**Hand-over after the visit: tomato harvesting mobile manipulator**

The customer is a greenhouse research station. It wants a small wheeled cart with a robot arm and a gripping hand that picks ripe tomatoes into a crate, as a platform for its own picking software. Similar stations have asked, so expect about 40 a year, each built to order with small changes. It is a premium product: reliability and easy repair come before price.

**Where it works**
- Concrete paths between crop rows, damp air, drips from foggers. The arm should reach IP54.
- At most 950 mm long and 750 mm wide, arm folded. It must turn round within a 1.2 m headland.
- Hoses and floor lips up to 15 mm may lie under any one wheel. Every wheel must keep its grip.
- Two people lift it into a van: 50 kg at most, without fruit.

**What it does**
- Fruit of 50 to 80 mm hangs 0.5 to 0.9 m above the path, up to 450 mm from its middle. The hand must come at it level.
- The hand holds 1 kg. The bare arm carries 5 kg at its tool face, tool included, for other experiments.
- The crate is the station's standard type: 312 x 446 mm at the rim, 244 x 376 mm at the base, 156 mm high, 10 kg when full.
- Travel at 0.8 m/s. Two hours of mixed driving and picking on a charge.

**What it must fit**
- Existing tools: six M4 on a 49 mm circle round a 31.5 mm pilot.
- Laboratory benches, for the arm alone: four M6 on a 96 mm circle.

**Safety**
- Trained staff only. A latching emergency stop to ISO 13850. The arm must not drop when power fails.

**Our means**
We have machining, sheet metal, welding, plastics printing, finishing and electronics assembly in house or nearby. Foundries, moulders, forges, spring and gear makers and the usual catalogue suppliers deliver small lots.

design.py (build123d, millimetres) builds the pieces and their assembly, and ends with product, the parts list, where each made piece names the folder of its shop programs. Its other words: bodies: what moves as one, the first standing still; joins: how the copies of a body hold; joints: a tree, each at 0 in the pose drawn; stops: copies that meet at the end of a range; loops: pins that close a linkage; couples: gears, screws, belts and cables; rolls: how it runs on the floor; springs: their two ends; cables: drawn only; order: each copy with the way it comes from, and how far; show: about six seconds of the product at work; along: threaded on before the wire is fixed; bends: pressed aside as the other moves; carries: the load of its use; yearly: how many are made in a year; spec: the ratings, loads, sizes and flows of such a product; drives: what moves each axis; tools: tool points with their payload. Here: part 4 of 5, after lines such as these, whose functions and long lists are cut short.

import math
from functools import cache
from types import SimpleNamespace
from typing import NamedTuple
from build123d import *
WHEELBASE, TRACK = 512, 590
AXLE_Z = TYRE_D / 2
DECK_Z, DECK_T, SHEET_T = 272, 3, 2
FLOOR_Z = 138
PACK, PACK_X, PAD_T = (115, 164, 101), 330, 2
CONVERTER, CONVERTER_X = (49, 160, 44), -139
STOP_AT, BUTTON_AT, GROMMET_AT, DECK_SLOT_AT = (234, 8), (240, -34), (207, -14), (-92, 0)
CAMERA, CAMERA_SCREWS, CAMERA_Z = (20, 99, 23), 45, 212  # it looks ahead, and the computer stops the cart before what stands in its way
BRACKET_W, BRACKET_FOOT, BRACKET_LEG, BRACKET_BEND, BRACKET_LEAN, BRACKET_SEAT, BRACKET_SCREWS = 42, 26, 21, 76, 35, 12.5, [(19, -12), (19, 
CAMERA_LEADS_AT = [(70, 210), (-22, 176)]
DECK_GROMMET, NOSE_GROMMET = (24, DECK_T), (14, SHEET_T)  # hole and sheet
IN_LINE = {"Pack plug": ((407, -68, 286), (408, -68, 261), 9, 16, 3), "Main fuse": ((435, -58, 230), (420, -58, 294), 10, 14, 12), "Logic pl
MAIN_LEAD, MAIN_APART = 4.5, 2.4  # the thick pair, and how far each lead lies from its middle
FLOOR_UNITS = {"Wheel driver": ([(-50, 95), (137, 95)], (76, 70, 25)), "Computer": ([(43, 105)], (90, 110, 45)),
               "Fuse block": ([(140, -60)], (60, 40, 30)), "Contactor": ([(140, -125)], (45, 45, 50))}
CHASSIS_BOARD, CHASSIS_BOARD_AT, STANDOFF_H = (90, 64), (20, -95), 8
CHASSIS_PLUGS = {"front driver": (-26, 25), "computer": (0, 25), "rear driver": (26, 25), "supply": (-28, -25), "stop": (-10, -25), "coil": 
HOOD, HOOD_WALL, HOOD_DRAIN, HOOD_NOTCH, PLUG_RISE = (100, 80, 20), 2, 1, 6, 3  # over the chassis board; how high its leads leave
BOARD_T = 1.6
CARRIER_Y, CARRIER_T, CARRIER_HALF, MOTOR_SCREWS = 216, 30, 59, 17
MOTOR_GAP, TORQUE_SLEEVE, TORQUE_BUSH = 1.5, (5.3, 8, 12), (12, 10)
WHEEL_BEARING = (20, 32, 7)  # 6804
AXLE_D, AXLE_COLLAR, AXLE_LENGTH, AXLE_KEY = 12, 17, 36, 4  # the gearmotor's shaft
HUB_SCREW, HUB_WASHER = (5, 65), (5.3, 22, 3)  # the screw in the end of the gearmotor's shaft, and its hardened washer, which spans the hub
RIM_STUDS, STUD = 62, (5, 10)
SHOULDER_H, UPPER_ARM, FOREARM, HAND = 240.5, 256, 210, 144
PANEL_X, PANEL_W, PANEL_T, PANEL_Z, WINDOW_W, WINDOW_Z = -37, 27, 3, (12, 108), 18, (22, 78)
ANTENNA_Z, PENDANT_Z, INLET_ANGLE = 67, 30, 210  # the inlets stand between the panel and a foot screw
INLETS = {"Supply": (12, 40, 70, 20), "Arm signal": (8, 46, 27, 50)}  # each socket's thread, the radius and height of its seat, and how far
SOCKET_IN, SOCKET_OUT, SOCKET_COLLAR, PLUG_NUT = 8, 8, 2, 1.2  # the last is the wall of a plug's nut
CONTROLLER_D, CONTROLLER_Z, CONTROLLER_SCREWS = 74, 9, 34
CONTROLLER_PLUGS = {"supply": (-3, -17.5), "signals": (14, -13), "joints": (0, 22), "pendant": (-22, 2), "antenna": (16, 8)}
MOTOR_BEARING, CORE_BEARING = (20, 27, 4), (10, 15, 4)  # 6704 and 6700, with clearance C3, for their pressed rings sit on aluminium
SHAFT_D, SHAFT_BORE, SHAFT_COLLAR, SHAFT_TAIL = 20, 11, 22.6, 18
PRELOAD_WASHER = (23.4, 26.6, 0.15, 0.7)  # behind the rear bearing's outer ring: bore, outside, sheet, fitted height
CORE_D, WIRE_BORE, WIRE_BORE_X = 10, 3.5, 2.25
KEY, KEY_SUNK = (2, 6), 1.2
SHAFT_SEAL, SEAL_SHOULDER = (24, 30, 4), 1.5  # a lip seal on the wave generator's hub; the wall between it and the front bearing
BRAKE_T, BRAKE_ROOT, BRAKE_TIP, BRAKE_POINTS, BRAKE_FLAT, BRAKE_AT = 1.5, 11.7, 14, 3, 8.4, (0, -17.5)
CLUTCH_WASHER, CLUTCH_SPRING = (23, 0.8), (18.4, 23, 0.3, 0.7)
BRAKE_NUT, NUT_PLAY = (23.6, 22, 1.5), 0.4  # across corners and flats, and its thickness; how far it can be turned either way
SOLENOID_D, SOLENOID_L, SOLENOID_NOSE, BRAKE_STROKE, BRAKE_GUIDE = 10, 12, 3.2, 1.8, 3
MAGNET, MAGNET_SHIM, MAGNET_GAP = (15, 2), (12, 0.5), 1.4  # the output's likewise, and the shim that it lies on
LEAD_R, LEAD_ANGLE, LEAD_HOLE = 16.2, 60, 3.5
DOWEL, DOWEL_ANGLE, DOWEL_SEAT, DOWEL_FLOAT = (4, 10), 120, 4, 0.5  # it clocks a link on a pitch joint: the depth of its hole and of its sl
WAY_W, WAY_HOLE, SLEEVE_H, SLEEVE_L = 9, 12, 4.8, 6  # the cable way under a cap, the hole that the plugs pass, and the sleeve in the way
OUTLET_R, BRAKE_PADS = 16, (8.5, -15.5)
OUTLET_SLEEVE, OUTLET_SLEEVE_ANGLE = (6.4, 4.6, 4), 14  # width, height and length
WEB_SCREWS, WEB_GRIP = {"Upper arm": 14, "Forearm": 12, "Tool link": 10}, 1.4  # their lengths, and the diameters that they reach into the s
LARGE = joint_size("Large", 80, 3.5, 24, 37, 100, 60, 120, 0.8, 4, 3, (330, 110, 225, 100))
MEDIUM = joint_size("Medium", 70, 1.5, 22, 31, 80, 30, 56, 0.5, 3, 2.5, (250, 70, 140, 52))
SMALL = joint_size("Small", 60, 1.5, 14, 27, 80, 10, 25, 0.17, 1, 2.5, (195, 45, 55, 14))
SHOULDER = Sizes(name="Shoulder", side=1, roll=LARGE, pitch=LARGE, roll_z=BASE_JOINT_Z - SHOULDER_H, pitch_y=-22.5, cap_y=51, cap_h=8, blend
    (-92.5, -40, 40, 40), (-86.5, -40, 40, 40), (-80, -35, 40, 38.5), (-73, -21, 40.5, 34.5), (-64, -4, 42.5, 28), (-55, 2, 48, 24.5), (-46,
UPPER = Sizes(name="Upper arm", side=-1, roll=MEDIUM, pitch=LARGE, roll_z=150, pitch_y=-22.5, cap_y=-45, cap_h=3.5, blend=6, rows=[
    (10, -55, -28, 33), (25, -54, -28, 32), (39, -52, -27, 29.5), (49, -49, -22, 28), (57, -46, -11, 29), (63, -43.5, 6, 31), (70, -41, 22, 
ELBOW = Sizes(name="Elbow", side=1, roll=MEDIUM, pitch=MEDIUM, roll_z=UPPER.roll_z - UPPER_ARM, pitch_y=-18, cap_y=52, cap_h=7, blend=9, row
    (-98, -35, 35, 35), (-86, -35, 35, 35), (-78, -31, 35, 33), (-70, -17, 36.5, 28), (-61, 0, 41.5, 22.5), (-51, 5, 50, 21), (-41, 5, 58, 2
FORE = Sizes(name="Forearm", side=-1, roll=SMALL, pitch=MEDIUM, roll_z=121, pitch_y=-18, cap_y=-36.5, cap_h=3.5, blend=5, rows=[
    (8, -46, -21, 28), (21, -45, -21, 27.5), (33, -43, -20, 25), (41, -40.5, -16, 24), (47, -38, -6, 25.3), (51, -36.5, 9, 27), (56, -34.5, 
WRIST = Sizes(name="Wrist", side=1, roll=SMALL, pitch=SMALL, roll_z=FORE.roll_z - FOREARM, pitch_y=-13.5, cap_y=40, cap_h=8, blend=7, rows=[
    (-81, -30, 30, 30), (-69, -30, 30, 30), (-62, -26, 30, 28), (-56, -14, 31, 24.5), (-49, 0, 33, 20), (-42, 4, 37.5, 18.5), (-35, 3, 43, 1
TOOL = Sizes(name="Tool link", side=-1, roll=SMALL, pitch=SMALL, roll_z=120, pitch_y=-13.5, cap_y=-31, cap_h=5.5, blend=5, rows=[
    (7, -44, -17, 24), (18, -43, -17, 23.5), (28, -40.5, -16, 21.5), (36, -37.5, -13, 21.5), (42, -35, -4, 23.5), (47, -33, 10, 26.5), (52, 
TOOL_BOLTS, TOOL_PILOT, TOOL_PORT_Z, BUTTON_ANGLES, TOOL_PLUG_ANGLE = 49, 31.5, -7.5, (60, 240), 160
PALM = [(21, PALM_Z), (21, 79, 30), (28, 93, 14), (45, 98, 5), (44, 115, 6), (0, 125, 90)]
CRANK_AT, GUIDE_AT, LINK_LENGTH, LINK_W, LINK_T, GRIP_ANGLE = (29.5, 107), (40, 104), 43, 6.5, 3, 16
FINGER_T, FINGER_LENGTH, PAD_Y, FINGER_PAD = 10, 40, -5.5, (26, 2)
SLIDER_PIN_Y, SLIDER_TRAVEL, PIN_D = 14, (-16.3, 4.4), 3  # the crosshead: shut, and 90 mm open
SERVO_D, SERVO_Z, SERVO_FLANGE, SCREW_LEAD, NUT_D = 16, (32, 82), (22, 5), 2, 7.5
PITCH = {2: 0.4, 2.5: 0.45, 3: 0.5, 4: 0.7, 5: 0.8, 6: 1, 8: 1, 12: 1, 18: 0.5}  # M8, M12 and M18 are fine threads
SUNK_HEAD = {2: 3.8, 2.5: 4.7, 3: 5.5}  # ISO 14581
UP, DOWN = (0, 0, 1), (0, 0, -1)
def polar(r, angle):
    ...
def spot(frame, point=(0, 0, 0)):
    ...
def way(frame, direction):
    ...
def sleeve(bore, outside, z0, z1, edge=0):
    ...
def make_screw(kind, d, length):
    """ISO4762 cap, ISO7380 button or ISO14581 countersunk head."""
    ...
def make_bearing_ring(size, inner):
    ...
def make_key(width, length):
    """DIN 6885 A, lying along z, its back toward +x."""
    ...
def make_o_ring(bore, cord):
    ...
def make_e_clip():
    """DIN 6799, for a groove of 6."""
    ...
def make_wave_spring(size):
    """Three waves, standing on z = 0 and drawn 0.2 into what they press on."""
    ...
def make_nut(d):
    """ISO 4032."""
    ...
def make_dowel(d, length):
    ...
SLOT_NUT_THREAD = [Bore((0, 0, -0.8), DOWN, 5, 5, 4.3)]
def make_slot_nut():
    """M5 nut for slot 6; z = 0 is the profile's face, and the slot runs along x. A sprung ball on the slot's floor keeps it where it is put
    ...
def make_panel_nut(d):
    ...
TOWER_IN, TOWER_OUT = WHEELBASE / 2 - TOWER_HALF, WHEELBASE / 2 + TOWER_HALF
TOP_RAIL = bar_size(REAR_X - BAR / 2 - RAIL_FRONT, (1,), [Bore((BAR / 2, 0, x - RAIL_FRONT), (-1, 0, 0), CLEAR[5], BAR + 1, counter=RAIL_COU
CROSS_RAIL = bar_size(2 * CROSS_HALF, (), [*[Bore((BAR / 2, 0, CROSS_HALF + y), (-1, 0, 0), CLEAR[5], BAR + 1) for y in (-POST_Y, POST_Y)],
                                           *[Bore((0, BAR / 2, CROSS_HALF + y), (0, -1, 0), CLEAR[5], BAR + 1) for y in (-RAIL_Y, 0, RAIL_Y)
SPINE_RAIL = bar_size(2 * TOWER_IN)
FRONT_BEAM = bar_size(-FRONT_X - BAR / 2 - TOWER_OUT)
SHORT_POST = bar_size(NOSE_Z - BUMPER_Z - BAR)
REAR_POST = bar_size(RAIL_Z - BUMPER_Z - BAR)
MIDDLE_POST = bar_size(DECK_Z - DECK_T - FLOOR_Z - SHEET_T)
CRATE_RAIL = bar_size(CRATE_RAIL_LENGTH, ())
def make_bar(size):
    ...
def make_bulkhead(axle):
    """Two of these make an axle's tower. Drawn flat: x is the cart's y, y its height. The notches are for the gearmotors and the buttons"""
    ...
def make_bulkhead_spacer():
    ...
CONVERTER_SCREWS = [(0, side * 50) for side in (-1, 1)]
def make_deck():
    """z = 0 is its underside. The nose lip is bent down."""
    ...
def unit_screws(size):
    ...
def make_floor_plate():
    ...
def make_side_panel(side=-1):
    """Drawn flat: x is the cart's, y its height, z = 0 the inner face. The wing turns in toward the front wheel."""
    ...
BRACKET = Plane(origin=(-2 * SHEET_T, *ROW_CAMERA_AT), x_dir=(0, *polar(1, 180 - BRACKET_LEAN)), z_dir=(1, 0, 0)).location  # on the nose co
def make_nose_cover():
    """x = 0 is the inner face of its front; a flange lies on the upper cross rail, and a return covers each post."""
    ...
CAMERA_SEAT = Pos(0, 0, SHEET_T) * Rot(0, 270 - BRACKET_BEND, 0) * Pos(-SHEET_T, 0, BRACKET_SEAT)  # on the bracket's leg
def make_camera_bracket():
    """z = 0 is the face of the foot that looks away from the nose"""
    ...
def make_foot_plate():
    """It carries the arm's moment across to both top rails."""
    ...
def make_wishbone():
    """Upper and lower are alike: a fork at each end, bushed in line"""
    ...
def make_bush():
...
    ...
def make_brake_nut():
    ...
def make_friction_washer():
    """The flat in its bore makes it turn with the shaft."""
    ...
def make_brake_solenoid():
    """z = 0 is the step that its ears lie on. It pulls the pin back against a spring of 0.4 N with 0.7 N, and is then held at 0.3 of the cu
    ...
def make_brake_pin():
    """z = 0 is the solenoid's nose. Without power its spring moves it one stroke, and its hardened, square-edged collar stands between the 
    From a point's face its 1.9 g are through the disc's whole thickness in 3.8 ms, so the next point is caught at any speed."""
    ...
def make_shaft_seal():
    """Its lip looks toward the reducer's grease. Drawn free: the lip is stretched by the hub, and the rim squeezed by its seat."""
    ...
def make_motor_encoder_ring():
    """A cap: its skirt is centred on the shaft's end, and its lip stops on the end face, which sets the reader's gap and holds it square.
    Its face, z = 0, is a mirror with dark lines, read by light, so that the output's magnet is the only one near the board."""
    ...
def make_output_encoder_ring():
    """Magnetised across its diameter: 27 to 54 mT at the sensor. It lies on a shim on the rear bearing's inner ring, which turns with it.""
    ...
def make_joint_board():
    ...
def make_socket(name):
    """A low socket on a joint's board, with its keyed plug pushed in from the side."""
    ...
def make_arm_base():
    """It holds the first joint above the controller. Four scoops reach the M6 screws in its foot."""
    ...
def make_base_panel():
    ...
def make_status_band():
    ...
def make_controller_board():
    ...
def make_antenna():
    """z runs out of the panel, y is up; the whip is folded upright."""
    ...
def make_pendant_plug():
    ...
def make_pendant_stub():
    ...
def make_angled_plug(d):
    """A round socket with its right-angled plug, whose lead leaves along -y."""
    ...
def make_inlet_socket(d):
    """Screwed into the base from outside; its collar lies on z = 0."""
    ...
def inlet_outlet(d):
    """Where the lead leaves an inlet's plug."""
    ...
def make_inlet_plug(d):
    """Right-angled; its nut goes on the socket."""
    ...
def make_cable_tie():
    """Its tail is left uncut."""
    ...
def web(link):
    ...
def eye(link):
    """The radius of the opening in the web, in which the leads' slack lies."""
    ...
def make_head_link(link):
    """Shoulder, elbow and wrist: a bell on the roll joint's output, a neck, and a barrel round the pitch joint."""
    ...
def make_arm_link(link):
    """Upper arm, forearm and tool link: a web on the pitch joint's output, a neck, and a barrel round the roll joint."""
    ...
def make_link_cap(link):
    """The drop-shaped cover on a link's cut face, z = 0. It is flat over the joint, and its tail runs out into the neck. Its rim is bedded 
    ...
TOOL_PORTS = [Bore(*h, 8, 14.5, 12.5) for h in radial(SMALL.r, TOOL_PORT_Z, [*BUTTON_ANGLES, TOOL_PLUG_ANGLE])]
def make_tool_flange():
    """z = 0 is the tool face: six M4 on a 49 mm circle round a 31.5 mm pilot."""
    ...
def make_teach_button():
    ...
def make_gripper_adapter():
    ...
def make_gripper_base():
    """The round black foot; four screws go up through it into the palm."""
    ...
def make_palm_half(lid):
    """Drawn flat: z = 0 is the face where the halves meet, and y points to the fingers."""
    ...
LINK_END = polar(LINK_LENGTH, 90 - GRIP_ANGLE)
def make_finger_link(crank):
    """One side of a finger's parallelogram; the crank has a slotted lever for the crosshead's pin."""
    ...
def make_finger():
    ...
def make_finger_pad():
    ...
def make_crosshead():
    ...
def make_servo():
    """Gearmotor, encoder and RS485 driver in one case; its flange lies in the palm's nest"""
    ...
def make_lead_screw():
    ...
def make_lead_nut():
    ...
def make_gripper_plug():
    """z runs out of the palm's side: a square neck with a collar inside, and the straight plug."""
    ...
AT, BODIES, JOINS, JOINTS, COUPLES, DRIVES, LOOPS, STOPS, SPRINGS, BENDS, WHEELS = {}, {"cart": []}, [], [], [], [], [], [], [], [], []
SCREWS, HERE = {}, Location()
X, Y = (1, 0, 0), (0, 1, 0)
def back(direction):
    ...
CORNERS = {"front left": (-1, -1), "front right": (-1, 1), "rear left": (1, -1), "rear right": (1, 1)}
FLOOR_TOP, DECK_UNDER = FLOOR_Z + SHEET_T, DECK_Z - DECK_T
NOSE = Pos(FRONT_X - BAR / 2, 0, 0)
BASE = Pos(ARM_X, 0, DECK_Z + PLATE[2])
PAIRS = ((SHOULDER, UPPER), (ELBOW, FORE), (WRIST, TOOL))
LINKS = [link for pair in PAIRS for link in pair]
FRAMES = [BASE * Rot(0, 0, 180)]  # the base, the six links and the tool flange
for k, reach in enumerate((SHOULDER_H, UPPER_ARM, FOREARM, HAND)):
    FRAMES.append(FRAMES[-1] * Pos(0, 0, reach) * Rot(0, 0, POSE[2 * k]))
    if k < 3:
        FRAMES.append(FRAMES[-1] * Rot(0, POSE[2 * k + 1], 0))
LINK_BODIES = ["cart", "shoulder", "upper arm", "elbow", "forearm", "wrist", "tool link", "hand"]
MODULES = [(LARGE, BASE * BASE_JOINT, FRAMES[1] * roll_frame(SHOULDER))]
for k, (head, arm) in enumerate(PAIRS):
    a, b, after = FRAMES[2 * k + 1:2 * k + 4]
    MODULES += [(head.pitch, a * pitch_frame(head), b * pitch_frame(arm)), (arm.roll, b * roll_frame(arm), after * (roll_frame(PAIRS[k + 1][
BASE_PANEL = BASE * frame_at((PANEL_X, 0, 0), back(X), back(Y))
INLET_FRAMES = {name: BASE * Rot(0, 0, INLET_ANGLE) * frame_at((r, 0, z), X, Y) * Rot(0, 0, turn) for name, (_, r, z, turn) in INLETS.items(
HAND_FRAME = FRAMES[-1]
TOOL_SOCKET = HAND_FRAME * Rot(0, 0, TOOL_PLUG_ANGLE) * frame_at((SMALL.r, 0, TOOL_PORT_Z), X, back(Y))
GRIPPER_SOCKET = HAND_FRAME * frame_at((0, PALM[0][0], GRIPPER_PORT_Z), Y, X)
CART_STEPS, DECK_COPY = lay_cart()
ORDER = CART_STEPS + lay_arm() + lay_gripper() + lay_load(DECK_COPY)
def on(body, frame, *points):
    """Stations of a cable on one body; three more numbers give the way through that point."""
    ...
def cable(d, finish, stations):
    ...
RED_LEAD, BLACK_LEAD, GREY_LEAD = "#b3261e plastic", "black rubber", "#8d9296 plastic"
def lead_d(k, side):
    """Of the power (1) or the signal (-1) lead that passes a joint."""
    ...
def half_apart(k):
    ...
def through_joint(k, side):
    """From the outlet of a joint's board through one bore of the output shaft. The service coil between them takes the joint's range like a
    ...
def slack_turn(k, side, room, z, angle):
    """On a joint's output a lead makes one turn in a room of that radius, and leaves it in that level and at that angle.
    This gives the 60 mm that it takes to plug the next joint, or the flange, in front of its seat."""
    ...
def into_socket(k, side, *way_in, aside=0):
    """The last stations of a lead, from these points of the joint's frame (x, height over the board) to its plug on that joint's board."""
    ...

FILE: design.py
def through_link(k, side):
    """From the output of the joint before a link to the inlet of the board in it. The braid that sheathes both leads here isn't drawn"""
    link, (s, _, output), body, frame = LINKS[k], MODULES[k], LINK_BODIES[k + 1], FRAMES[k + 1]
    r, x = link.pitch.r, -side * half_apart(k)
    if link.side > 0:
        face, top = link.roll_z + s.face, link.pitch_y - link.pitch.board + BOARD_T
        neck = [(x, 0.13 * r + side, face + 10, 0, 1, 1.2), (2 * side - 2, 0.5 * r + 2 * side + 1, (face - r) / 2 + 2), (3 * side - 1, top - 6.5, -r - 3)]
        return on(body, frame, *neck) + into_socket(k + 1, side, (-22.5 - 0.5 * side, 1.6), aside=6 * (side < 0))
    groove = s.face + web(link) - SLEEVE_H / 2
    return (slack_turn(k, side, eye(link), groove, 0) + on(body, output, (r - 0.5, -x, groove, *X)) + on(body, frame, (x, link.cap_y + 6.5, r + 9.5))
            + into_socket(k + 1, side, (-22.5 - 0.5 * side, 10), aside=2 * (side < 0)))


def from_inlet(name, turns):
    """From a socket in the base, through slack at these radii, angles and heights."""
    return on("cart", INLET_FRAMES[name], (0, 0, -SOCKET_IN, *DOWN)) + on("cart", BASE, *[(*polar(r, angle), z) for r, angle, z in turns])


def arm_cables():
    controller = {name: (*p, CONTROLLER_Z) for name, p in CONTROLLER_PLUGS.items()}
    supply = from_inlet("Supply", [(24.5, 208, 67), (21.5, 198, 58.5), (23, 172, 51), (23, 135, 45), (23, 90, 42), (23, 45, 42), (23, 0, 42), (23, 315, 43), (22, 275, 38)])
    signals = from_inlet("Arm signal", [(27, 212, 29), (23, 225, 41), (23, 255, 52), (23, 300, 53), (18, 335, 50), (19, 335, 33)])
    leads = [cable(4.5, BLACK_LEAD, supply + on("cart", BASE, (*CONTROLLER_PLUGS["supply"], 22, *DOWN), (*controller["supply"], *DOWN))), cable(2.5, GREY_LEAD, signals + on("cart", BASE, (*controller["signals"], *DOWN))),
             cable(3, GREY_LEAD, on("cart", BASE_PANEL, (0, PENDANT_Z, PANEL_T - 8, *DOWN)) + on("cart", BASE, (*controller["pendant"], *DOWN))),
             cable(1.2, GREY_LEAD, on("cart", BASE_PANEL, (0, ANTENNA_Z, PANEL_T - 7, *DOWN)) + on("cart", BASE, (-24, 0, 58), (0, -3, 45), (*controller["antenna"], *DOWN)))]  # to the socket on the radio module
    socket = on("hand", TOOL_SOCKET, (0, 0, -8, *UP))
    for side, finish in ((1, RED_LEAD), (-1, GREY_LEAD)):
        x, y, z = controller["joints"]
        slack = [(*polar(12 + 1.3 * side, 100 + 60 * n), 24 + 4.5 * n) for n in range(1, 6)]  # J1 is plugged above the base
        leads.append(cable(lead_d(0, side), finish, on("cart", BASE, (x + side * WIRE_BORE_X, y, z, *UP), (x - 2 + side, y - 4 + side, 20), *slack) + into_socket(0, side, (-21, 22), (-23.7, 11))))
        leads += [cable(lead_d(k, side), finish, through_joint(k, side) + through_link(k, side)) for k in range(6)]
        leads.append(cable(lead_d(6, side), finish, through_joint(6, side) + slack_turn(6, side, SMALL.r - 8, HAND - TOOL.roll_z + TOOL_PORT_Z, TOOL_PLUG_ANGLE - 90)))
    for (s, fixed, _), body in zip(MODULES, LINK_BODIES):
        winding = on(body, fixed, (*polar(max(LEAD_R, s.rotor / 2 + 1.2), LEAD_ANGLE), s.plate + 2.6))
        leads.append(cable(2.8, "copper", winding + on(body, fixed, (*polar(LEAD_R, LEAD_ANGLE), s.plate - 0.5, *DOWN), (*polar(LEAD_R, LEAD_ANGLE), s.board, *DOWN))))
        top = s.board - BOARD_T
        leads.append(cable(1, GREY_LEAD, on(body, fixed, (BRAKE_AT[0] + SOLENOID_D / 2, BRAKE_AT[1], top - 3, *X), (*BRAKE_PADS, top, *UP))))
    for port, angle in zip(TOOL_PORTS, BUTTON_ANGLES):
        leads.append(cable(1.2, GREY_LEAD, on("hand", HAND_FRAME * port.mouth, (0, 0, -10, *DOWN)) + on("hand", HAND_FRAME, (*polar(15, (angle + TOOL_PLUG_ANGLE) / 2), TOOL_PORT_Z + 2)) + socket))
    leads.append(cable(3.5, BLACK_LEAD, on("hand", TOOL_SOCKET, (0, -14.4, 6.8, *back(Y))) + on("hand", HAND_FRAME, (-29, 17, 34), (-16, 30, 56), (-4, 50, 64)) + on("hand", GRIPPER_SOCKET, (0, -9, 39), (0, 0, 26, *DOWN))))
    return leads + [cable(2, GREY_LEAD, on("hand", GRIPPER_SOCKET, (0, 0, -6, *DOWN), (0, 0, SERVO_D / 2 - PALM[0][0], *DOWN)))]


def terminal(unit, x, y, leaving=True, copy=0):
    """A terminal on top of one of the units on the floor plate."""
    places, size = FLOOR_UNITS[unit]
    return places[copy][0] + x, places[copy][1] + y, FLOOR_TOP + size[2], *(UP if leaving else DOWN)


def board_plug(name, leaving=True):
    """From a plug of the chassis board, out through its notch in the hood, and up."""
    (x, y), z = CHASSIS_PLUGS[name], FLOOR_Z + STANDOFF_H + BOARD_T + PLUG_RISE
    out, x, skirt = math.copysign(1, y), CHASSIS_BOARD_AT[0] + x, CHASSIS_BOARD_AT[1] + math.copysign(HOOD[1] / 2, y)
    stations = [(x, CHASSIS_BOARD_AT[1] + y, z, 0, out, 0), (x, skirt, z, 0, out, 0), (x, skirt + 15 * out, z + 15, *UP)]
    return stations if leaving else [(*p[:3], *back(p[3:])) for p in stations[::-1]]


def in_line_ends(name):
    a, b = IN_LINE[name][:2]
    along = tuple(Vector(b) - Vector(a))
    return (*a, *along), (*b, *along)


def cart_cables():
    gx, gy = GROMMET_AT
    sx, pack_end, converter_back, converter_z = DECK_SLOT_AT[0], PACK_X + PACK[0] / 2, CONVERTER_X + CONVERTER[0] / 2, DECK_Z + CONVERTER[2] / 2
    runs, plug, fuse, logic = [], *[in_line_ends(name) for name in IN_LINE]
    for k, finish in ((1, RED_LEAD), (-1, BLACK_LEAD)):
        thick = [[(pack_end - 1, -70, 332, *X), (401, -69, 321), plug[0]], [plug[1], (401, -65, 233), (402, -63, 214), (418, -62, 203), (433, -60, 213), fuse[0]],
                 [fuse[1], (404, -50, 364), (372, -45, 394), (320, -42, 412), (272, -40, 408), (247, -35, 384), (236, -28, 318), (212, -18, 292), (gx, gy, DECK_Z, *DOWN), (gx - 6, gy - 16, 240), (172, -100, 226), terminal("Contactor", 14, -6, False)]]
        runs += [(MAIN_LEAD, finish, [(x, y + MAIN_APART * k, *more) for x, y, *more in points]) for points in (thick if k > 0 else [thick[0], thick[1] + thick[2]])]
        thin = [[(380, -PACK[1] / 2, 280, *back(Y)), (376, -93, 279), logic[0]], [logic[1], (325, -99, 331), (291, -96, 351), (262, -84, 343), (236, -58, 318), (213, -28, 294)]]
        runs += [(2.2, finish, [(x + 1.2 * k * (n == 0), y + 1.2 * k * (n > 0), *more) for n, (x, y, *more) in enumerate(thin[0])]),
                 (2.2, finish, [*[(x, y + 1.2 * k, *more) for x, y, *more in thin[1]], (gx + 4 * k, gy, DECK_Z, *DOWN), (gx - 6 + 4 * k, gy - 6, 232), terminal("Fuse block", 24, 12 + 2 * k, False)]),
                 (MAIN_LEAD, finish, [terminal("Contactor", 5 * k, 16), (140 + 5 * k, -93, 208), terminal("Fuse block", 5 * k, -15, False)])]
    row_camera, grommets = NOSE * BRACKET * CAMERA_SEAT, [(*spot(NOSE, (-SHEET_T, y, z)), *back(X)) for y, z in CAMERA_LEADS_AT]
    runs += [(7, BLACK_LEAD, [terminal("Fuse block", 12, 0), (152, 3, 222), terminal("Wheel driver", 14, -29, False, 1)]),
             (7, BLACK_LEAD, [terminal("Fuse block", -10, 0), (95, -40, 226), (-5, 25, 218), terminal("Wheel driver", 14, -29, False)]),
             (7, BLACK_LEAD, [terminal("Fuse block", -22, -8), (80, -66, 234), (-55, -16, 240), (sx + 6, -12, DECK_Z, *UP), (converter_back, -12, converter_z, *back(X))]),
             (4, BLACK_LEAD, [(BUTTON_AT[0] - 4, BUTTON_AT[1] + 4, DECK_Z - 32, *DOWN), (216, -26, 206), (160, -4, 204), (98, 30, 215), terminal("Computer", 30, -49, False)]),
             (4, BLACK_LEAD, [terminal("Fuse block", -10, 14), (175, -42, 212), (222, -36, 212), (*BUTTON_AT, DECK_Z - 32, *UP)]),
             (4, BLACK_LEAD, [(BUTTON_AT[0] + 4, BUTTON_AT[1] - 4, DECK_Z - 32, *DOWN), (222, -44, 210), (170, -95, 212), (30, -146, 200), *board_plug("supply", False)]),
             (4, GREY_LEAD, [(*STOP_AT, DECK_Z - 42, *DOWN), (212, 4, 208), (110, -30, 200), (30, -120, 190), *board_plug("stop", False)]),
             (3, GREY_LEAD, [*board_plug("coil"), (85, -145, 208), terminal("Contactor", -12, -16, False)]),
             (4, GREY_LEAD, [*board_plug("front driver"), (-28, 15, 194), terminal("Wheel driver", 0, -29, False)]),
             (4, GREY_LEAD, [*board_plug("rear driver"), (95, 15, 194), terminal("Wheel driver", 0, -29, False, 1)]),
             (3.5, GREY_LEAD, [*board_plug("computer"), (30, 12, 208), terminal("Computer", 0, -49, False)]),
             (3.5, BLACK_LEAD, [terminal("Computer", -30, -49), (-40, 50, 222), (-200, 56, 214), (-TOWER_OUT, 56, 208, *back(X)), grommets[0], (*spot(NOSE, (-SHEET_T - CAMERA[0] / 2, CAMERA[1] / 2, CAMERA_Z)), *back(Y))]),
             (3.5, BLACK_LEAD, [terminal("Computer", -15, -49), (-30, 38, 228), (-200, 44, 212), (-TOWER_OUT, 44, 204, *back(X)), (-330, 8, 188), grommets[1],
                                (*spot(row_camera, (0, -BRACKET_W / 2 - 4, 0)), *way(row_camera, back(X)))])]
    leads = [cable(d, finish, on("cart", HERE, *points)) for d, finish, points in runs]
    to_arm = {"Supply": (7, [(converter_back, 0, converter_z, *X), (sx + 2, 0, DECK_Z, *DOWN), (-135, -15, 232), (-TOWER_IN, -34, 216, *back(X)), (-TOWER_OUT, -34, 216, *back(X)), (-309, -68, 216),
                             (-299, -116, 236), (-297, -124, 270, *UP), (-298, -100, 294), (-302, -62, 302)]),
              "Arm signal": (4.5, [*board_plug("arm"), (20, -115, 215), (-100, -60, 222), (-TOWER_IN, -26, 208, *back(X)), (-TOWER_OUT, -26, 208, *back(X)), (-318, -66, 208),
                                   (-307, -117, 233), (-304, -123, 268, *UP), (-306, -100, 287), (-313, -65, 288)])}
    for name, (d, points) in to_arm.items():
        leads.append(cable(d, BLACK_LEAD, on("cart", HERE, *points) + on("cart", INLET_FRAMES[name], (*inlet_outlet(INLETS[name][0]), *Y))))
    for name, (end, side) in CORNERS.items():
        x, y = end * (WHEELBASE / 2 - 22), side * (CARRIER_Y - MOTOR_GAP + GEARMOTOR_END + 9)
        slack = [(x - end * 45, y, 150), (x - end * 52, y + 15, 182)] if end > 0 else [(x - end * 60, y, 140), (x - end * 125, y / 2 + 40, 185)]
        leads.append(cable(5, BLACK_LEAD, on(f"{name} carrier", HERE, (x, y, AXLE_Z, -end, 0, 0)) + on("cart", HERE, *slack, terminal("Wheel driver", end * 24, side * 29, False, end > 0))))
    return leads


if __name__ == "__main__":
    assembly = Compound(children=[
        *[place * make_bar(SPINE_RAIL) for place in AT["Spine rail"]],  # Spine rail
        *[place * make_slot_nut() for place in AT["Slot nut"]],  # Slot nut
        *[place * make_bulkhead("front") for place in AT["Front bulkhead"]],  # Front bulkhead
        *[place * make_bulkhead_spacer() for place in AT["Bulkhead spacer"]],  # Bulkhead spacer
        *[place * make_bar(FRONT_BEAM) for place in AT["Front beam"]],  # Front beam
        *[place * make_bulkhead("rear") for place in AT["Rear bulkhead"]],  # Rear bulkhead
        *[place * make_bar(SHORT_POST) for place in AT["Short post"]],  # Short post
        *[place * make_floor_plate() for place in AT["Floor plate"]],  # Floor plate
        *[place * sleeve(3, 4.2, 0, STANDOFF_H) for place in AT["Standoff"]],  # Standoff
        *[place * make_chassis_board() for place in AT["Chassis board"]],  # Chassis board
        *[place * make_board_hood() for place in AT["Board hood"]],  # Board hood
        *[place * make_floor_unit("Wheel driver") for place in AT["Wheel driver"]],  # Wheel driver
        *[place * make_floor_unit("Computer") for place in AT["Computer"]],  # Computer
        *[place * make_floor_unit("Fuse block") for place in AT["Fuse block"]],  # Fuse block
        *[place * make_floor_unit("Contactor") for place in AT["Contactor"]],  # Contactor
        *[place * sleeve(5.3, 10, 0, 1) for place in AT["Washer"]],  # Washer
        *[place * make_bar(TOP_RAIL) for place in AT["Top rail"]],  # Top rail
        *[place * make_wishbone() for place in AT["Wishbone"]],  # Wishbone
        *[place * make_bush() for place in AT["Bush"]],  # Bush
        *[place * make_pivot_pin() for place in AT["Pivot pin"]],  # Pivot pin
        *[place * make_e_clip() for place in AT["E-clip"]],  # E-clip
        *[place * make_wheel_carrier() for place in AT["Wheel carrier"]],  # Wheel carrier
        *[place * make_hub() for place in AT["Hub"]],  # Hub
        *[place * make_bearing_ring(WHEEL_BEARING, inner=False) for place in AT["Bearing 6804 outer ring"]],  # Bearing 6804 outer ring
        *[place * make_bearing_ring(WHEEL_BEARING, inner=True) for place in AT["Bearing 6804 inner ring"]],  # Bearing 6804 inner ring
        *[place * make_gearmotor() for place in AT["Gearmotor"]],  # Gearmotor
        *[place * make_gearmotor_shaft() for place in AT["Gearmotor shaft"]],  # Gearmotor shaft
        *[place * sleeve(*TORQUE_SLEEVE[:2], 0, TORQUE_SLEEVE[2]) for place in AT["Torque sleeve"]],  # Torque sleeve
        *[place * sleeve(TORQUE_SLEEVE[1], TORQUE_BUSH[0] + 0.1, 0, TORQUE_BUSH[1], 0.5) for place in AT["Torque bush"]],  # Torque bush
        *[place * sleeve(*CIRCLIP[:2], 0, CIRCLIP[2]) for place in AT["Circlip"]],  # Circlip
        *[place * make_bearing_spacer() for place in AT["Bearing spacer"]],  # Bearing spacer
        *[place * sleeve(*AXLE_WASHER[:2], 0, AXLE_WASHER[2]) for place in AT["Axle washer"]],  # Axle washer
        *[place * make_key(AXLE_KEY, AXLE_KEY_L) for place in AT["Axle key"]],  # Axle key
        *[place * sleeve(*HUB_WASHER[:2], 0, HUB_WASHER[2]) for place in AT["Hub washer"]],  # Hub washer
        *[place * make_shock_body() for place in AT["Shock body"]],  # Shock body
        *[place * make_shock_rod() for place in AT["Shock rod"]],  # Shock rod
        *[place * make_bump_rubber() for place in AT["Bump rubber"]],  # Bump rubber
        *[place * make_spring_seat() for place in AT["Spring seat"]],  # Spring seat
        *[place * make_spring("front") for place in AT["Front spring"]],  # Front spring
        *[place * make_shock_pin() for place in AT["Shock pin"]],  # Shock pin
        *[place * make_rim_half(outer=True) for place in AT["Rim half"]],  # Rim half
        *[place * make_rim_half(outer=False) for place in AT["Inner rim half"]],  # Inner rim half
        *[place * make_stud() for place in AT["Rim stud"]],  # Rim stud
        *[place * make_nut(STUD[0]) for place in AT["Rim nut"]],  # Rim nut
        *[place * make_tyre() for place in AT["Tyre"]],  # Tyre
        *[place * make_valve() for place in AT["Valve"]],  # Valve
        *[place * make_spring("rear") for place in AT["Rear spring"]],  # Rear spring
        *[place * make_bar(CROSS_RAIL) for place in AT["Cross rail"]],  # Cross rail
        *[place * make_bar(REAR_POST) for place in AT["Rear post"]],  # Rear post
        *[place * make_nose_cover() for place in AT["Nose cover"]],  # Nose cover
        *[place * make_grommet(*NOSE_GROMMET) for place in AT["Nose grommet"]],  # Nose grommet
        *[place * make_camera_bracket() for place in AT["Camera bracket"]],  # Camera bracket
        *[place * make_nut(4) for place in AT["Bracket nut"]],  # Bracket nut
        *[place * make_camera(row=False) for place in AT["Depth camera"]],  # Depth camera
        *[place * make_camera(row=True) for place in AT["Row camera"]],  # Row camera
        *[place * make_bar(MIDDLE_POST) for place in AT["Middle post"]],  # Middle post
        *[place * make_deck() for place in AT["Deck"]],  # Deck
        *[place * make_bar(CRATE_RAIL) for place in AT["Crate rail"]],  # Crate rail
        *[place * make_crate_peg() for place in AT["Crate peg"]],  # Crate peg
        *[place * make_converter() for place in AT["Converter"]],  # Converter
        *[place * make_converter_end() for place in AT["Converter end"]],  # Converter end
        *[place * make_grommet(*DECK_GROMMET) for place in AT["Deck grommet"]],  # Deck grommet
        *[place * make_stop_button() for place in AT["Stop button"]],  # Stop button
        *[place * make_stop_mushroom() for place in AT["Stop mushroom"]],  # Stop mushroom
        *[place * make_panel_nut(22) for place in AT["Stop button nut"]],  # Stop button nut
        *[place * make_power_button() for place in AT["Power button"]],  # Power button
        *[place * make_panel_nut(19) for place in AT["Power button nut"]],  # Power button nut
        *[place * make_side_panel(-1) for place in AT["Left side panel"]],  # Left side panel
        *[place * make_side_panel(1) for place in AT["Right side panel"]],  # Right side panel
        *[place * make_foot_plate() for place in AT["Foot plate"]],  # Foot plate
        *[place * make_pendant_plug() for place in AT["Pendant plug"]],  # Pendant plug
        *[place * make_pendant_stub() for place in AT["Pendant stub"]],  # Pendant stub
        *[place * make_arm_base() for place in AT["Arm base"]],  # Arm base
        *[place * make_controller_board() for place in AT["Controller board"]],  # Controller board
        *[place * make_base_panel() for place in AT["Base panel"]],  # Base panel
        *[place * make_antenna() for place in AT["Antenna"]],  # Antenna
        *[place * make_status_band() for place in AT["Status band"]],  # Status band
        *[place * make_inlet_socket(INLETS["Supply"][0]) for place in AT["Supply socket"]],  # Supply socket
        *[place * make_inlet_plug(INLETS["Supply"][0]) for place in AT["Supply plug"]],  # Supply plug
        *[place * make_inlet_socket(INLETS["Arm signal"][0]) for place in AT["Arm signal socket"]],  # Arm signal socket
        *[place * make_inlet_plug(INLETS["Arm signal"][0]) for place in AT["Arm signal plug"]],  # Arm signal plug
        *[place * make_cable_tie() for place in AT["Cable tie"]],  # Cable tie
        *[place * make_motor_housing(LARGE) for place in AT["Large motor housing"]],  # Large motor housing
        *[place * make_rear_housing(LARGE) for place in AT["Large rear housing"]],  # Large rear housing
        *[place * make_stator(LARGE) for place in AT["Large stator"]],  # Large stator
        *[place * make_shield(LARGE) for place in AT["Large shield"]],  # Large shield

        *[place * make_motor_shaft(LARGE) for place in AT["Large motor shaft"]],  # Large motor shaft
        *[place * make_rotor(LARGE) for place in AT["Large rotor"]],  # Large rotor
        *[place * make_wave_generator(LARGE) for place in AT["Large wave generator"]],  # Large wave generator
        *[place * make_reducer_fixed(LARGE) for place in AT["Large reducer fixed ring"]],  # Large reducer fixed ring
        *[place * make_reducer_output(LARGE) for place in AT["Large reducer output ring"]],  # Large reducer output ring
        *[place * make_output_shaft(LARGE) for place in AT["Large output shaft"]],  # Large output shaft
        *[place * make_key(*KEY) for place in AT["Key"]],  # Key
        *[place * make_bearing_ring(MOTOR_BEARING, inner=False) for place in AT["Bearing 6704 outer ring"]],  # Bearing 6704 outer ring
        *[place * make_bearing_ring(MOTOR_BEARING, inner=True) for place in AT["Bearing 6704 inner ring"]],  # Bearing 6704 inner ring
        *[place * make_bearing_ring(CORE_BEARING, inner=False) for place in AT["Bearing 6700 outer ring"]],  # Bearing 6700 outer ring
        *[place * make_bearing_ring(CORE_BEARING, inner=True) for place in AT["Bearing 6700 inner ring"]],  # Bearing 6700 inner ring
        *[place * make_shaft_seal() for place in AT["Shaft seal"]],  # Shaft seal
        *[place * make_rotor_spacer() for place in AT["Rotor spacer"]],  # Rotor spacer
        *[place * make_wave_spring(PRELOAD_WASHER) for place in AT["Preload washer"]],  # Preload washer
        *[place * make_friction_washer() for place in AT["Friction washer"]],  # Friction washer
        *[place * make_brake_disc() for place in AT["Brake disc"]],  # Brake disc
        *[place * make_wave_spring(CLUTCH_SPRING) for place in AT["Brake spring"]],  # Brake spring
        *[place * make_brake_nut() for place in AT["Brake nut"]],  # Brake nut
        *[place * make_motor_encoder_ring() for place in AT["Motor encoder ring"]],  # Motor encoder ring
        *[place * sleeve(CORE_D + 0.1, MAGNET_SHIM[0], 0, MAGNET_SHIM[1]) for place in AT["Magnet shim"]],  # Magnet shim
        *[place * make_output_encoder_ring() for place in AT["Output encoder ring"]],  # Output encoder ring
        *[place * make_joint_board() for place in AT["Joint board"]],  # Joint board
        *[place * make_socket("Power socket") for place in AT["Power socket"]],  # Power socket
        *[place * make_socket("Signal socket") for place in AT["Signal socket"]],  # Signal socket
        *[place * make_cable_sleeve(*OUTLET_SLEEVE) for place in AT["Outlet sleeve"]],  # Outlet sleeve
        *[place * make_brake_solenoid() for place in AT["Brake solenoid"]],  # Brake solenoid
        *[place * make_brake_pin() for place in AT["Brake pin"]],  # Brake pin
        *[place * make_lead_sleeve() for place in AT["Lead sleeve"]],  # Lead sleeve
        *[place * make_o_ring(*face_seal(LARGE)) for place in AT["Large O-ring"]],  # Large O-ring
        *[place * make_band(LARGE) for place in AT["Large band"]],  # Large band
        *[place * make_head_link(SHOULDER) for place in AT["Shoulder"]],  # Shoulder
        *[place * make_dowel(*DOWEL) for place in AT["Link dowel"]],  # Link dowel
        *[place * make_arm_link(UPPER) for place in AT["Upper arm"]],  # Upper arm
        *[place * make_cable_sleeve() for place in AT["Cable sleeve"]],  # Cable sleeve
        *[place * make_link_cap(SHOULDER) for place in AT["Shoulder cap"]],  # Shoulder cap
        *[place * make_link_cap(UPPER) for place in AT["Upper arm cap"]],  # Upper arm cap
        *[place * make_motor_housing(MEDIUM) for place in AT["Medium motor housing"]],  # Medium motor housing
        *[place * make_rear_housing(MEDIUM) for place in AT["Medium rear housing"]],  # Medium rear housing
        *[place * make_stator(MEDIUM) for place in AT["Medium stator"]],  # Medium stator
        *[place * make_shield(MEDIUM) for place in AT["Medium shield"]],  # Medium shield
        *[place * make_motor_shaft(MEDIUM) for place in AT["Medium motor shaft"]],  # Medium motor shaft
        *[place * make_rotor(MEDIUM) for place in AT["Medium rotor"]],  # Medium rotor
        *[place * make_wave_generator(MEDIUM) for place in AT["Medium wave generator"]],  # Medium wave generator
        *[place * make_reducer_fixed(MEDIUM) for place in AT["Medium reducer fixed ring"]],  # Medium reducer fixed ring
        *[place * make_reducer_output(MEDIUM) for place in AT["Medium reducer output ring"]],  # Medium reducer output ring
        *[place * make_output_shaft(MEDIUM) for place in AT["Medium output shaft"]],  # Medium output shaft
        *[place * make_o_ring(*face_seal(MEDIUM)) for place in AT["Medium O-ring"]],  # Medium O-ring
        *[place * make_band(MEDIUM) for place in AT["Medium band"]],  # Medium band
        *[place * make_head_link(ELBOW) for place in AT["Elbow"]],  # Elbow
        *[place * make_arm_link(FORE) for place in AT["Forearm"]],  # Forearm
        *[place * make_link_cap(ELBOW) for place in AT["Elbow cap"]],  # Elbow cap
        *[place * make_link_cap(FORE) for place in AT["Forearm cap"]],  # Forearm cap
        *[place * make_motor_housing(SMALL) for place in AT["Small motor housing"]],  # Small motor housing
        *[place * make_rear_housing(SMALL) for place in AT["Small rear housing"]],  # Small rear housing
        *[place * make_stator(SMALL) for place in AT["Small stator"]],  # Small stator
        *[place * make_shield(SMALL) for place in AT["Small shield"]],  # Small shield
        *[place * make_motor_shaft(SMALL) for place in AT["Small motor shaft"]],  # Small motor shaft
        *[place * make_rotor(SMALL) for place in AT["Small rotor"]],  # Small rotor
        *[place * make_wave_generator(SMALL) for place in AT["Small wave generator"]],  # Small wave generator
        *[place * make_reducer_fixed(SMALL) for place in AT["Small reducer fixed ring"]],  # Small reducer fixed ring
        *[place * make_reducer_output(SMALL) for place in AT["Small reducer output ring"]],  # Small reducer output ring
        *[place * make_output_shaft(SMALL) for place in AT["Small output shaft"]],  # Small output shaft
        *[place * make_o_ring(*face_seal(SMALL)) for place in AT["Small O-ring"]],  # Small O-ring
        *[place * make_band(SMALL) for place in AT["Small band"]],  # Small band
        *[place * make_head_link(WRIST) for place in AT["Wrist"]],  # Wrist
        *[place * make_arm_link(TOOL) for place in AT["Tool link"]],  # Tool link
        *[place * make_link_cap(WRIST) for place in AT["Wrist cap"]],  # Wrist cap
        *[place * make_link_cap(TOOL) for place in AT["Tool link cap"]],  # Tool link cap
        *[place * make_tool_flange() for place in AT["Tool flange"]],  # Tool flange
        *[place * make_teach_button() for place in AT["Teach button"]],  # Teach button
        *[place * make_palm_half(lid=False) for place in AT["Palm"]],  # Palm
        *[place * make_servo() for place in AT["Grip servo"]],  # Grip servo
        *[place * make_lead_screw() for place in AT["Lead screw"]],  # Lead screw
        *[place * make_lead_nut() for place in AT["Lead nut"]],  # Lead nut
        *[place * make_crosshead() for place in AT["Crosshead"]],  # Crosshead
        *[place * make_dowel(PIN_D, 20) for place in AT["Crosshead pin"]],  # Crosshead pin
        *[place * make_finger_link(crank=True) for place in AT["Crank link"]],  # Crank link
        *[place * make_dowel(PIN_D, 24) for place in AT["Palm pin"]],  # Palm pin
        *[place * make_dowel(PIN_D, 16) for place in AT["Finger pin"]],  # Finger pin
        *[place * make_finger_link(crank=False) for place in AT["Guide link"]],  # Guide link
        *[place * make_finger() for place in AT["Finger"]],  # Finger
        *[place * make_finger_pad() for place in AT["Finger pad"]],  # Finger pad
        *[place * make_gripper_plug() for place in AT["Gripper plug"]],  # Gripper plug
        *[place * make_palm_half(lid=True) for place in AT["Palm lid"]],  # Palm lid
        *[place * make_gripper_base() for place in AT["Gripper base"]],  # Gripper base
        *[place * make_gripper_adapter() for place in AT["Gripper adapter"]],  # Gripper adapter
        *[place * make_angled_plug(8) for place in AT["Tool plug"]],  # Tool plug
        *[place * make_pack_pad() for place in AT["Pack pad"]],  # Pack pad
        *[place * make_pack() for place in AT["Battery pack"]],  # Battery pack
        *[place * make_in_line("Pack plug") for place in AT["Pack plug"]],  # Pack plug
        *[place * make_in_line("Main fuse") for place in AT["Main fuse"]],  # Main fuse
        *[place * make_in_line("Logic plug") for place in AT["Logic plug"]],  # Logic plug
        *[place * make_crate() for place in AT["Crate"]],  # Crate
        *[place * make_crate_pad() for place in AT["Crate pad"]],  # Crate pad
        *[place * make_screw("ISO14581", 2, 4) for place in AT["Sunk screw M2x4"]],  # Sunk screw M2x4
        *[place * make_screw("ISO14581", 2.5, 6) for place in AT["Sunk screw M2.5x6"]],  # Sunk screw M2.5x6
        *[place * make_screw("ISO14581", 2.5, 8) for place in AT["Sunk screw M2.5x8"]],  # Sunk screw M2.5x8
        *[place * make_screw("ISO14581", 3, 16) for place in AT["Sunk screw M3x16"]],  # Sunk screw M3x16
        *[place * make_screw("ISO4762", 2, 6) for place in AT["Cap screw M2x6"]],  # Cap screw M2x6
        *[place * make_screw("ISO4762", 2.5, 6) for place in AT["Cap screw M2.5x6"]],  # Cap screw M2.5x6
        *[place * make_screw("ISO4762", 2.5, 10) for place in AT["Cap screw M2.5x10"]],  # Cap screw M2.5x10
        *[place * make_screw("ISO4762", 2.5, 12) for place in AT["Cap screw M2.5x12"]],  # Cap screw M2.5x12
        *[place * make_screw("ISO4762", 3, 10) for place in AT["Cap screw M3x10"]],  # Cap screw M3x10
        *[place * make_screw("ISO4762", 3, 14) for place in AT["Cap screw M3x14"]],  # Cap screw M3x14
        *[place * make_screw("ISO4762", 4, 10) for place in AT["Cap screw M4x10"]],  # Cap screw M4x10
        *[place * make_screw("ISO4762", 5, 12) for place in AT["Cap screw M5x12"]],  # Cap screw M5x12
        *[place * make_screw("ISO4762", 5, 20) for place in AT["Cap screw M5x20"]],  # Cap screw M5x20
        *[place * make_screw("ISO4762", 5, 25) for place in AT["Cap screw M5x25"]],  # Cap screw M5x25
        *[place * make_screw("ISO4762", 5, 60) for place in AT["Cap screw M5x60"]],  # Cap screw M5x60
        *[place * make_screw("ISO4762", 5, 65) for place in AT["Cap screw M5x65"]],  # Cap screw M5x65
        *[place * make_screw("ISO4762", 6, 16) for place in AT["Cap screw M6x16"]],  # Cap screw M6x16
        *[place * make_screw("ISO7380", 3, 6) for place in AT["Button screw M3x6"]],  # Button screw M3x6
        *[place * make_screw("ISO7380", 3, 20) for place in AT["Button screw M3x20"]],  # Button screw M3x20
        *[place * make_screw("ISO7380", 4, 8) for place in AT["Button screw M4x8"]],  # Button screw M4x8
        *[place * make_screw("ISO7380", 5, 8) for place in AT["Button screw M5x8"]],  # Button screw M5x8
        *[place * make_screw("ISO7380", 5, 12) for place in AT["Button screw M5x12"]],  # Button screw M5x12
        *[place * make_screw("ISO7380", 5, 30) for place in AT["Button screw M5x30"]],  # Button screw M5x30
        *[place * make_screw("ISO7380", 5, 35) for place in AT["Button screw M5x35"]],  # Button screw M5x35
        *[place * make_screw("ISO7380", 6, 12) for place in AT["Button screw M6x12"]],  # Button screw M6x12
    ])


def made(names, material, finish):
    return {name: {"folder": name.lower().replace(" ", "_"), "material": material, "finish": finish} for name in names}


def bought(name, finish, material, grams, threads=()):
    return {"bought": name, "finish": finish, "material": material, "grams": grams, **({"threads": list(threads)} if threads else {})}


def female(bores):
    return [{"male": False, "d": b.d, "pitch": PITCH[b.d], "from": list(b.at), "to": list(Vector(b.at) + Vector(b.along) * b.thread)} for b in bores]


def thread(male, d, z0, z1):
    return [{"male": male, "d": d, "pitch": PITCH.get(d, 1), "from": [0, 0, z0], "to": [0, 0, z1]}]


SIZES = (LARGE, MEDIUM, SMALL)
WHITE, SILVER, BLACK = "#efeee8 paint", "aluminium", "#24272c paint"
WHEEL_MOTOR = "brushless planetary gear motor 24 V 100 W, 47:1, 11 N m, with encoder and power-off brake"
BONDED_BUSH = "rubber bush 12 x 10, 70 Shore A, bonded on a steel sleeve 5.3 x 8 x 12"
SHOCK, GRIP_SERVO = "coil-over oil shock absorber 128 mm, stroke cut to 10.6 mm, with bump rubber", "lead screw servo 16 mm, 24 V 6 W, Tr5x2, with encoder and RS485 driver"
SOLENOID, STOP = "pull solenoid 10 x 12 with hardened pin, spring 0.4 N, stroke 1.8 mm, 24 V, 12 W to pull and 1 W to hold", "emergency stop switch 22 mm, latching, two NC contacts 24 V 3 A"
FUSES = "covered blade fuse block 32 V 100 A, with fuses of 20, 20 and 30 A, and a separate two-pole way with 5 A"
STEP_UP, PENDANT = "two-way DC converter 18 to 26 V in, 24 V 25 A out, 42 A for a second, current limiting", "pendant radio receiver on an M12 plug, 24 V 1 W"
PIECES = {
    **made(["Deck", "Floor plate", "Nose cover", "Camera bracket"], "aluminium 5052-H32", SILVER),
    **made(["Left side panel", "Right side panel"], "aluminium 5052-H32", "#8f918d paint"),
    **made(["Spine rail", "Top rail", "Cross rail", "Front beam", "Short post", "Rear post", "Middle post", "Crate rail"], "aluminium 6063-T6", SILVER),
    **made(["Front bulkhead", "Rear bulkhead", "Bulkhead spacer", "Foot plate", "Wishbone", "Wheel carrier", "Bearing spacer", "Rotor spacer", "Tool flange", "Gripper adapter", "Crosshead", "Crate peg"], "aluminium 6061-T6", SILVER),
    **made(["Pivot pin", "Shock pin"], "stainless steel 303", "stainless steel"),
    **made(["Hub"], "steel C45", "zinc steel"),
    **made(["Rim half", "Inner rim half"], "steel DC01", "#8a8d8c paint"),
    **made(["Front spring", "Rear spring"], "spring steel", "steel"),
    **made(["Chassis board", "Controller board", "Joint board"], "FR4", "green"),
    **made(["Arm base", "Base panel"], "aluminium 6061-T6", WHITE),
    **made([link.name for link in LINKS], "aluminium A356", WHITE),
    **made([f"{link.name} cap" for link in LINKS], "PA12", WHITE),
    **made([f"{s.name} {piece}" for s in SIZES for piece in ("motor housing", "rear housing")], "aluminium 6061-T6", SILVER),
    **made([f"{s.name} {piece}" for s in SIZES for piece in ("motor shaft", "output shaft")], "aluminium 7075-T6", SILVER),
    **made([f"{s.name} shield" for s in SIZES], "steel DC01", "zinc steel"),
    **made([*[f"{s.name} band" for s in SIZES], "Status band", "Finger pad", "Crate pad"], "rubber EPDM", "black rubber"),
    **made(["Brake disc"], "steel C45", "blackened steel"),
    **made(["Friction washer"], "phosphor bronze", "bronze"),
    **made(["Brake nut"], "stainless steel 304", "stainless steel"),
    **made(["Board hood"], "PA12", "#55595e plastic"),
    **made(["Gripper base", "Palm", "Palm lid", "Crank link", "Guide link", "Finger"], "aluminium 6061-T6", "#24272c anodised aluminium"),
    "Slot nut": bought("T-slot nut M5 with spring ball, slot 6", "zinc steel", "steel", 2, female(SLOT_NUT_THREAD)),
    "Bush": bought("flanged plain bush 8 x 10 x 12", "#3a3a3a plastic", "acetal (POM)", 1),
    "Washer": {"bought": "ISO7089 M5"},
    "Axle washer": {"bought": f"ISO7089 M{AXLE_D}"},
    "Rim stud": {"bought": "STUD M{}x{}".format(*STUD), "finish": "#8a8d8c paint"},
    "Rim nut": {"bought": f"ISO4032 M{STUD[0]}"},
    "Bracket nut": {"bought": "ISO4032 M4"},
    "Link dowel": {"bought": "ISO2338 {}x{}".format(*DOWEL)},
    "E-clip": {"bought": "DIN6799 6"},
    "Standoff": {"bought": f"STANDOFF M3x{STANDOFF_H}"},
    "Hub washer": bought("hardened shaft-end washer 5.3 x 22 x 3, 300 HV", "zinc steel", "steel", 8),
    "Gearmotor": bought(WHEEL_MOTOR, "#b9bcc0 paint", "steel", 1900, female(GEARMOTOR_THREADS)),
    "Gearmotor shaft": bought(WHEEL_MOTOR, "steel", "steel", 55, female(AXLE_THREAD)),
    "Torque sleeve": bought(BONDED_BUSH, "zinc steel", "steel", 2.6),
    "Torque bush": bought(BONDED_BUSH, "black rubber", "rubber NR", 0.7),
    "Circlip": bought("spiral retaining ring for a bore of 32, DIN 472 groove", "steel", "spring steel", 2),
    "Shock body": bought(SHOCK, SILVER, "aluminium", 65),
    "Shock rod": bought(SHOCK, "chrome", "steel", 40),
    "Bump rubber": bought(SHOCK, "black rubber", "rubber NR", 2),
    "Spring seat": bought("slotted spring seat 32 mm, for a shock rod of 6", SILVER, "aluminium", 8),
    "Tyre": bought("knobby pneumatic tyre 4.10/3.50-4 with tube", "black rubber", "rubber NR", 900),
    "Valve": bought("inner tube valve, 8 mm stem, with cap", "black rubber", "rubber NR", 8),
    "Depth camera": bought("USB depth camera 99 x 20 x 23, 0.2 to 5 m, 5 V 3 W", SILVER, "aluminium", 72, female(CAMERA_THREADS)),
    "Row camera": bought("USB depth camera 60 x 17 x 11, 0.3 to 3 m, 5 V 2 W", SILVER, "aluminium", 20, female(ROW_CAMERA_THREADS)),
    **{piece: bought(name, finish, material, grams, female(unit_threads(unit_screws(FLOOR_UNITS[piece][1])))) for piece, name, finish, material, grams in (
        ("Wheel driver", "dual brushless motor driver 24 V, 2 x 12 A, 30 A peak, with brake outputs", BLACK, "aluminium", 160), ("Computer", "vision computer 9 to 28 V 25 W, with isolated RS485", BLACK, "aluminium", 450),
        ("Fuse block", FUSES, "black plastic", "PA6", 90), ("Contactor", "two-pole DC contactor 24 V 80 A, coil 3 W", "black plastic", "PA6", 150))},
    "Converter": bought(STEP_UP, "#e3e6e8 paint", "aluminium", 420, female(unit_threads(CONVERTER_SCREWS))),
    "Converter end": bought(STEP_UP, "black plastic", "ABS", 8),
    "Stop button": bought(STOP, "#55595e paint", "zinc", 50, thread(True, 22, 0, -14)),
    "Stop mushroom": bought(STOP, "#c8341e plastic", "PA6", 12),
    "Stop button nut": bought("panel nut M22x1", "nickel", "brass", 5, thread(False, 22, 0, 3)),
    "Power button": bought("latching power switch 19 mm with lamp, 24 V 5 A", "stainless steel", "stainless steel", 25, thread(True, 19, 0, -14)),
    "Power button nut": bought("panel nut M19x1", "nickel", "brass", 4, thread(False, 19, 0, 3)),
    **{piece: bought(f"rubber grommet {hole - 3} x {hole} for {t} mm sheet", "black rubber", "rubber EPDM", grams) for piece, (hole, t), grams in (("Deck grommet", DECK_GROMMET, 2), ("Nose grommet", NOSE_GROMMET, 1))},
    "Pack plug": bought("XT60 plug and socket, 60 A", "black plastic", "PA6", 7),
    "Main fuse": bought("in-line fuse 32 V 50 A, slow, in its holder", "black plastic", "PA6", 15),
    "Logic plug": bought("two-pole plug and socket, keyed, 5 A", "#c8341e plastic", "PA6", 1),
    "Power socket": bought("Pico-Lock 2.0 socket with its plug, 6 ways, 5 A each", "black plastic", "PA6", 0.7),
    "Signal socket": bought("JST SH socket with its plug, 3 ways, 1 A each", "white plastic", "PA6", 0.2),
    "Lead sleeve": bought("silicone cable sleeve 2.9 x 3.6, 6 long", "black rubber", "silicone", 0.05),
    "Cable sleeve": bought("flat silicone cable sleeve 9 x 4.8, 6 long", "black rubber", "silicone", 0.1),
    "Outlet sleeve": bought("flat silicone cable sleeve 6.4 x 4.6, 4 long", "black rubber", "silicone", 0.06),
    "Battery pack": bought("lithium battery pack 22.2 V 30 Ah, 60 A, 100 A for 10 s, second outlet fused at 5 A, with protection board and thermistor", "#1f5fa8 plastic", "PVC", 3600),
    "Pack pad": bought("self-adhesive hook-and-loop pad 80 x 50", "black plastic", "PA6", 5),
    "Crate": bought("storage crate 20 l", "#cfd6f2 plastic", "PP", 620),
    "Antenna": bought("Wi-Fi antenna with bulkhead socket", "black plastic", "ABS", 12, thread(True, 6, 0, -7)),
    "Pendant plug": bought(PENDANT, "nickel", "brass", 30, thread(True, 12, 0, -8)),
    "Pendant stub": bought(PENDANT, "black plastic", "ABS", 8),
    "Supply socket": bought("M12 L-coded panel socket with cores, 24 V, 4 x 16 A", "nickel", "brass", 14, thread(True, 12, 0, -SOCKET_IN) + thread(True, 12, SOCKET_COLLAR, SOCKET_OUT)),
    "Supply plug": bought("M12 L-coded angled plug, 24 V, 4 x 16 A", "black plastic", "PA6", 16, thread(False, 12, SOCKET_COLLAR + 0.5, SOCKET_OUT)),
    "Arm signal socket": bought("M8 panel socket with cores, 5 poles, 24 V 3 A", "nickel", "brass", 6, thread(True, 8, 0, -SOCKET_IN) + thread(True, 8, SOCKET_COLLAR, SOCKET_OUT)),
    "Arm signal plug": bought("M8 angled plug, 5 poles, 24 V 3 A", "#6c7178 plastic", "PA6", 6, thread(False, 8, SOCKET_COLLAR + 0.5, SOCKET_OUT)),
    "Cable tie": {**bought("cable tie 2.5 x 100", "black plastic", "PA6", 0.3), "flexible": True},
    "Tool plug": bought("M8 socket with angled plug, 24 V 3 A and RS485", "#6c7178 plastic", "PA6", 8, thread(True, 8, 0, -8)),
    "Gripper plug": bought("round socket with straight plug, 24 V 3 A and RS485", "nickel", "brass", 10),
    "Teach button": bought("sealed push button M8, 3.3 V", "stainless steel", "stainless steel", 5, thread(True, 8, 0, -10)),
    "Key": bought("parallel key DIN 6885 A 2 x 2 x 6", "steel", "steel", 0.2),
    "Axle key": bought(f"parallel key DIN 6885 A {AXLE_KEY} x {AXLE_KEY} x {AXLE_KEY_L}", "steel", "steel", 3),
    "Shaft seal": bought("radial shaft seal {} x {} x {}, one lip without spring".format(*SHAFT_SEAL), "black rubber", "rubber NBR", 1.5),
    "Motor encoder ring": bought("reflective optical encoder ring 24 mm with index, on a hub cap for a shaft of 17", "chrome", "aluminium", 2.6),
    "Output encoder ring": bought("ring magnet 10 x 15 x 2, neodymium N42SH, magnetised across its diameter", "nickel", "neodymium", 1.5),
    "Magnet shim": bought("shim washer 10 x 12 x 0.5", "brass", "brass", 0.14),
    "Brake solenoid": bought(SOLENOID, "nickel", "steel", 6),
    "Brake pin": bought(SOLENOID, "steel", "steel", 1.9),
    "Preload washer": {**bought("wave washer for a bearing of 27, free height 1.5, 15 N at 0.7", "steel", "spring steel", 0.15), "flexible": True},
    "Brake spring": {**bought("wave washer 18.4 x 23 x 0.3, free height 1.4, 50 N at 0.7", "steel", "spring steel", 0.35), "flexible": True},
    "Grip servo": bought(GRIP_SERVO, "nickel", "steel", 48),
    "Lead screw": bought(GRIP_SERVO, "steel", "steel", 7),
    "Lead nut": bought(GRIP_SERVO, "brass", "brass", 2),
    **{piece: {"bought": f"ISO2338 {PIN_D}x{length}"} for piece, length in (("Crosshead pin", 20), ("Palm pin", 24), ("Finger pin", 16))},
    **{f"Bearing 6804 {ring} ring": {"bought": "BEARING 6804"} for ring in ("outer", "inner")},
    **{f"Bearing {number} {ring} ring": bought(f"sealed ball bearing {number}-2RS C3, {size[0]} x {size[1]} x {size[2]}", "steel", "steel", grams)
       for number, size, weights in ((6704, MOTOR_BEARING, (3.5, 2.5)), (6700, CORE_BEARING, (1.2, 0.8))) for ring, grams in zip(("outer", "inner"), weights)},
}
for piece, (kind, d, length) in SCREWS.items():
    PIECES[piece] = {"bought": f"{kind} M{d}x{length}"}
    if kind == "ISO14581":
        PIECES[piece] = bought(f"countersunk Torx screw ISO 14581 M{d}x{length}", "stainless steel", "stainless steel", round(0.007 * d * d * length, 2), thread(True, d, (d - SUNK_HEAD[d]) / 2, -length))
for piece in ("Button screw M6x12", "Cap screw M5x65"):
    PIECES[piece]["finish"] = "zinc steel"
for _, link in PAIRS:
    PIECES[f"Cap screw M{link.pitch.bolt}x{WEB_SCREWS[link.name]}"] = {"bought": f"ISO4762 M{link.pitch.bolt}x{WEB_SCREWS[link.name]} 12.9", "finish": "blackened steel"}
PIECES["Brake nut"]["threads"] = thread(False, SHAFT_TAIL, 0, BRAKE_NUT[2])
for s in SIZES:
    reducer = f"strain wave reducer {2 * s.r:.0f} mm, {s.ratio}:1, hat type with crossed-roller bearing, {s.rated} N m, hardened seal hub, built to order"
    motor = f"frameless motor {2 * s.stator_r:.0f} x {s.stator}, 24 V, {s.motor} N m, stator and rotor"
    PIECES |= {f"{s.name} reducer fixed ring": bought(reducer, WHITE, "steel", s.grams[0] * 0.55, female(fixed_ring_threads(s))),
               f"{s.name} reducer output ring": bought(reducer, "steel", "steel", s.grams[0] * 0.45, female(output_ring_threads(s))),
               f"{s.name} wave generator": bought(reducer, "steel", "steel", s.grams[1]),
               f"{s.name} stator": bought(motor, "copper", "steel", s.grams[2]),
               f"{s.name} rotor": bought(motor, "nickel", "steel", s.grams[3]),
               f"{s.name} O-ring": {"bought": "ORING {:g}x{:g}".format(*face_seal(s))}}
    PIECES[f"{s.name} motor shaft"]["threads"] = thread(True, SHAFT_TAIL, *tail_thread(s))

PAD_Z = CRANK_AT[1] + LINK_END[1] + FINGER_LENGTH - 1 - FINGER_PAD[0] / 2
DRAWN_BACK = {"J2": -45, "J3": 20, "J4": 55, "J5": 30, "J6": -10}
OVER_CRATE = {"J1": 105, "J2": -43, "J3": 1, "J4": 32, "J5": 48, "J6": 76, "J7": 98}

product = {
    "name": "Tomato-harvesting mobile manipulator",
    "yearly": 40,
    "pieces": PIECES,
    "bodies": BODIES,
    "joins": JOINS,
    "joints": JOINTS,
    "stops": STOPS,
    "loops": LOOPS,
    "couples": COUPLES,
    "springs": SPRINGS,
    "bends": BENDS,
    "drives": DRIVES,
    "rolls": {"along": [-1, 0, 0], "wheels": WHEELS},
    # The arm's 5 kg hold at its flange, for any tool and its load together; this hand is rated for fruit. The two loads are not carried at once
    "tools": [{"on": "Tool flange-1", "at": spot(HAND_FRAME), "payload_kg": 5}, {"on": "Palm-1", "at": spot(HAND_FRAME, (0, 0, PAD_Z)), "payload_kg": 1}],
    "carries": [{"on": ["Crate-1"], "newtons": 100}],
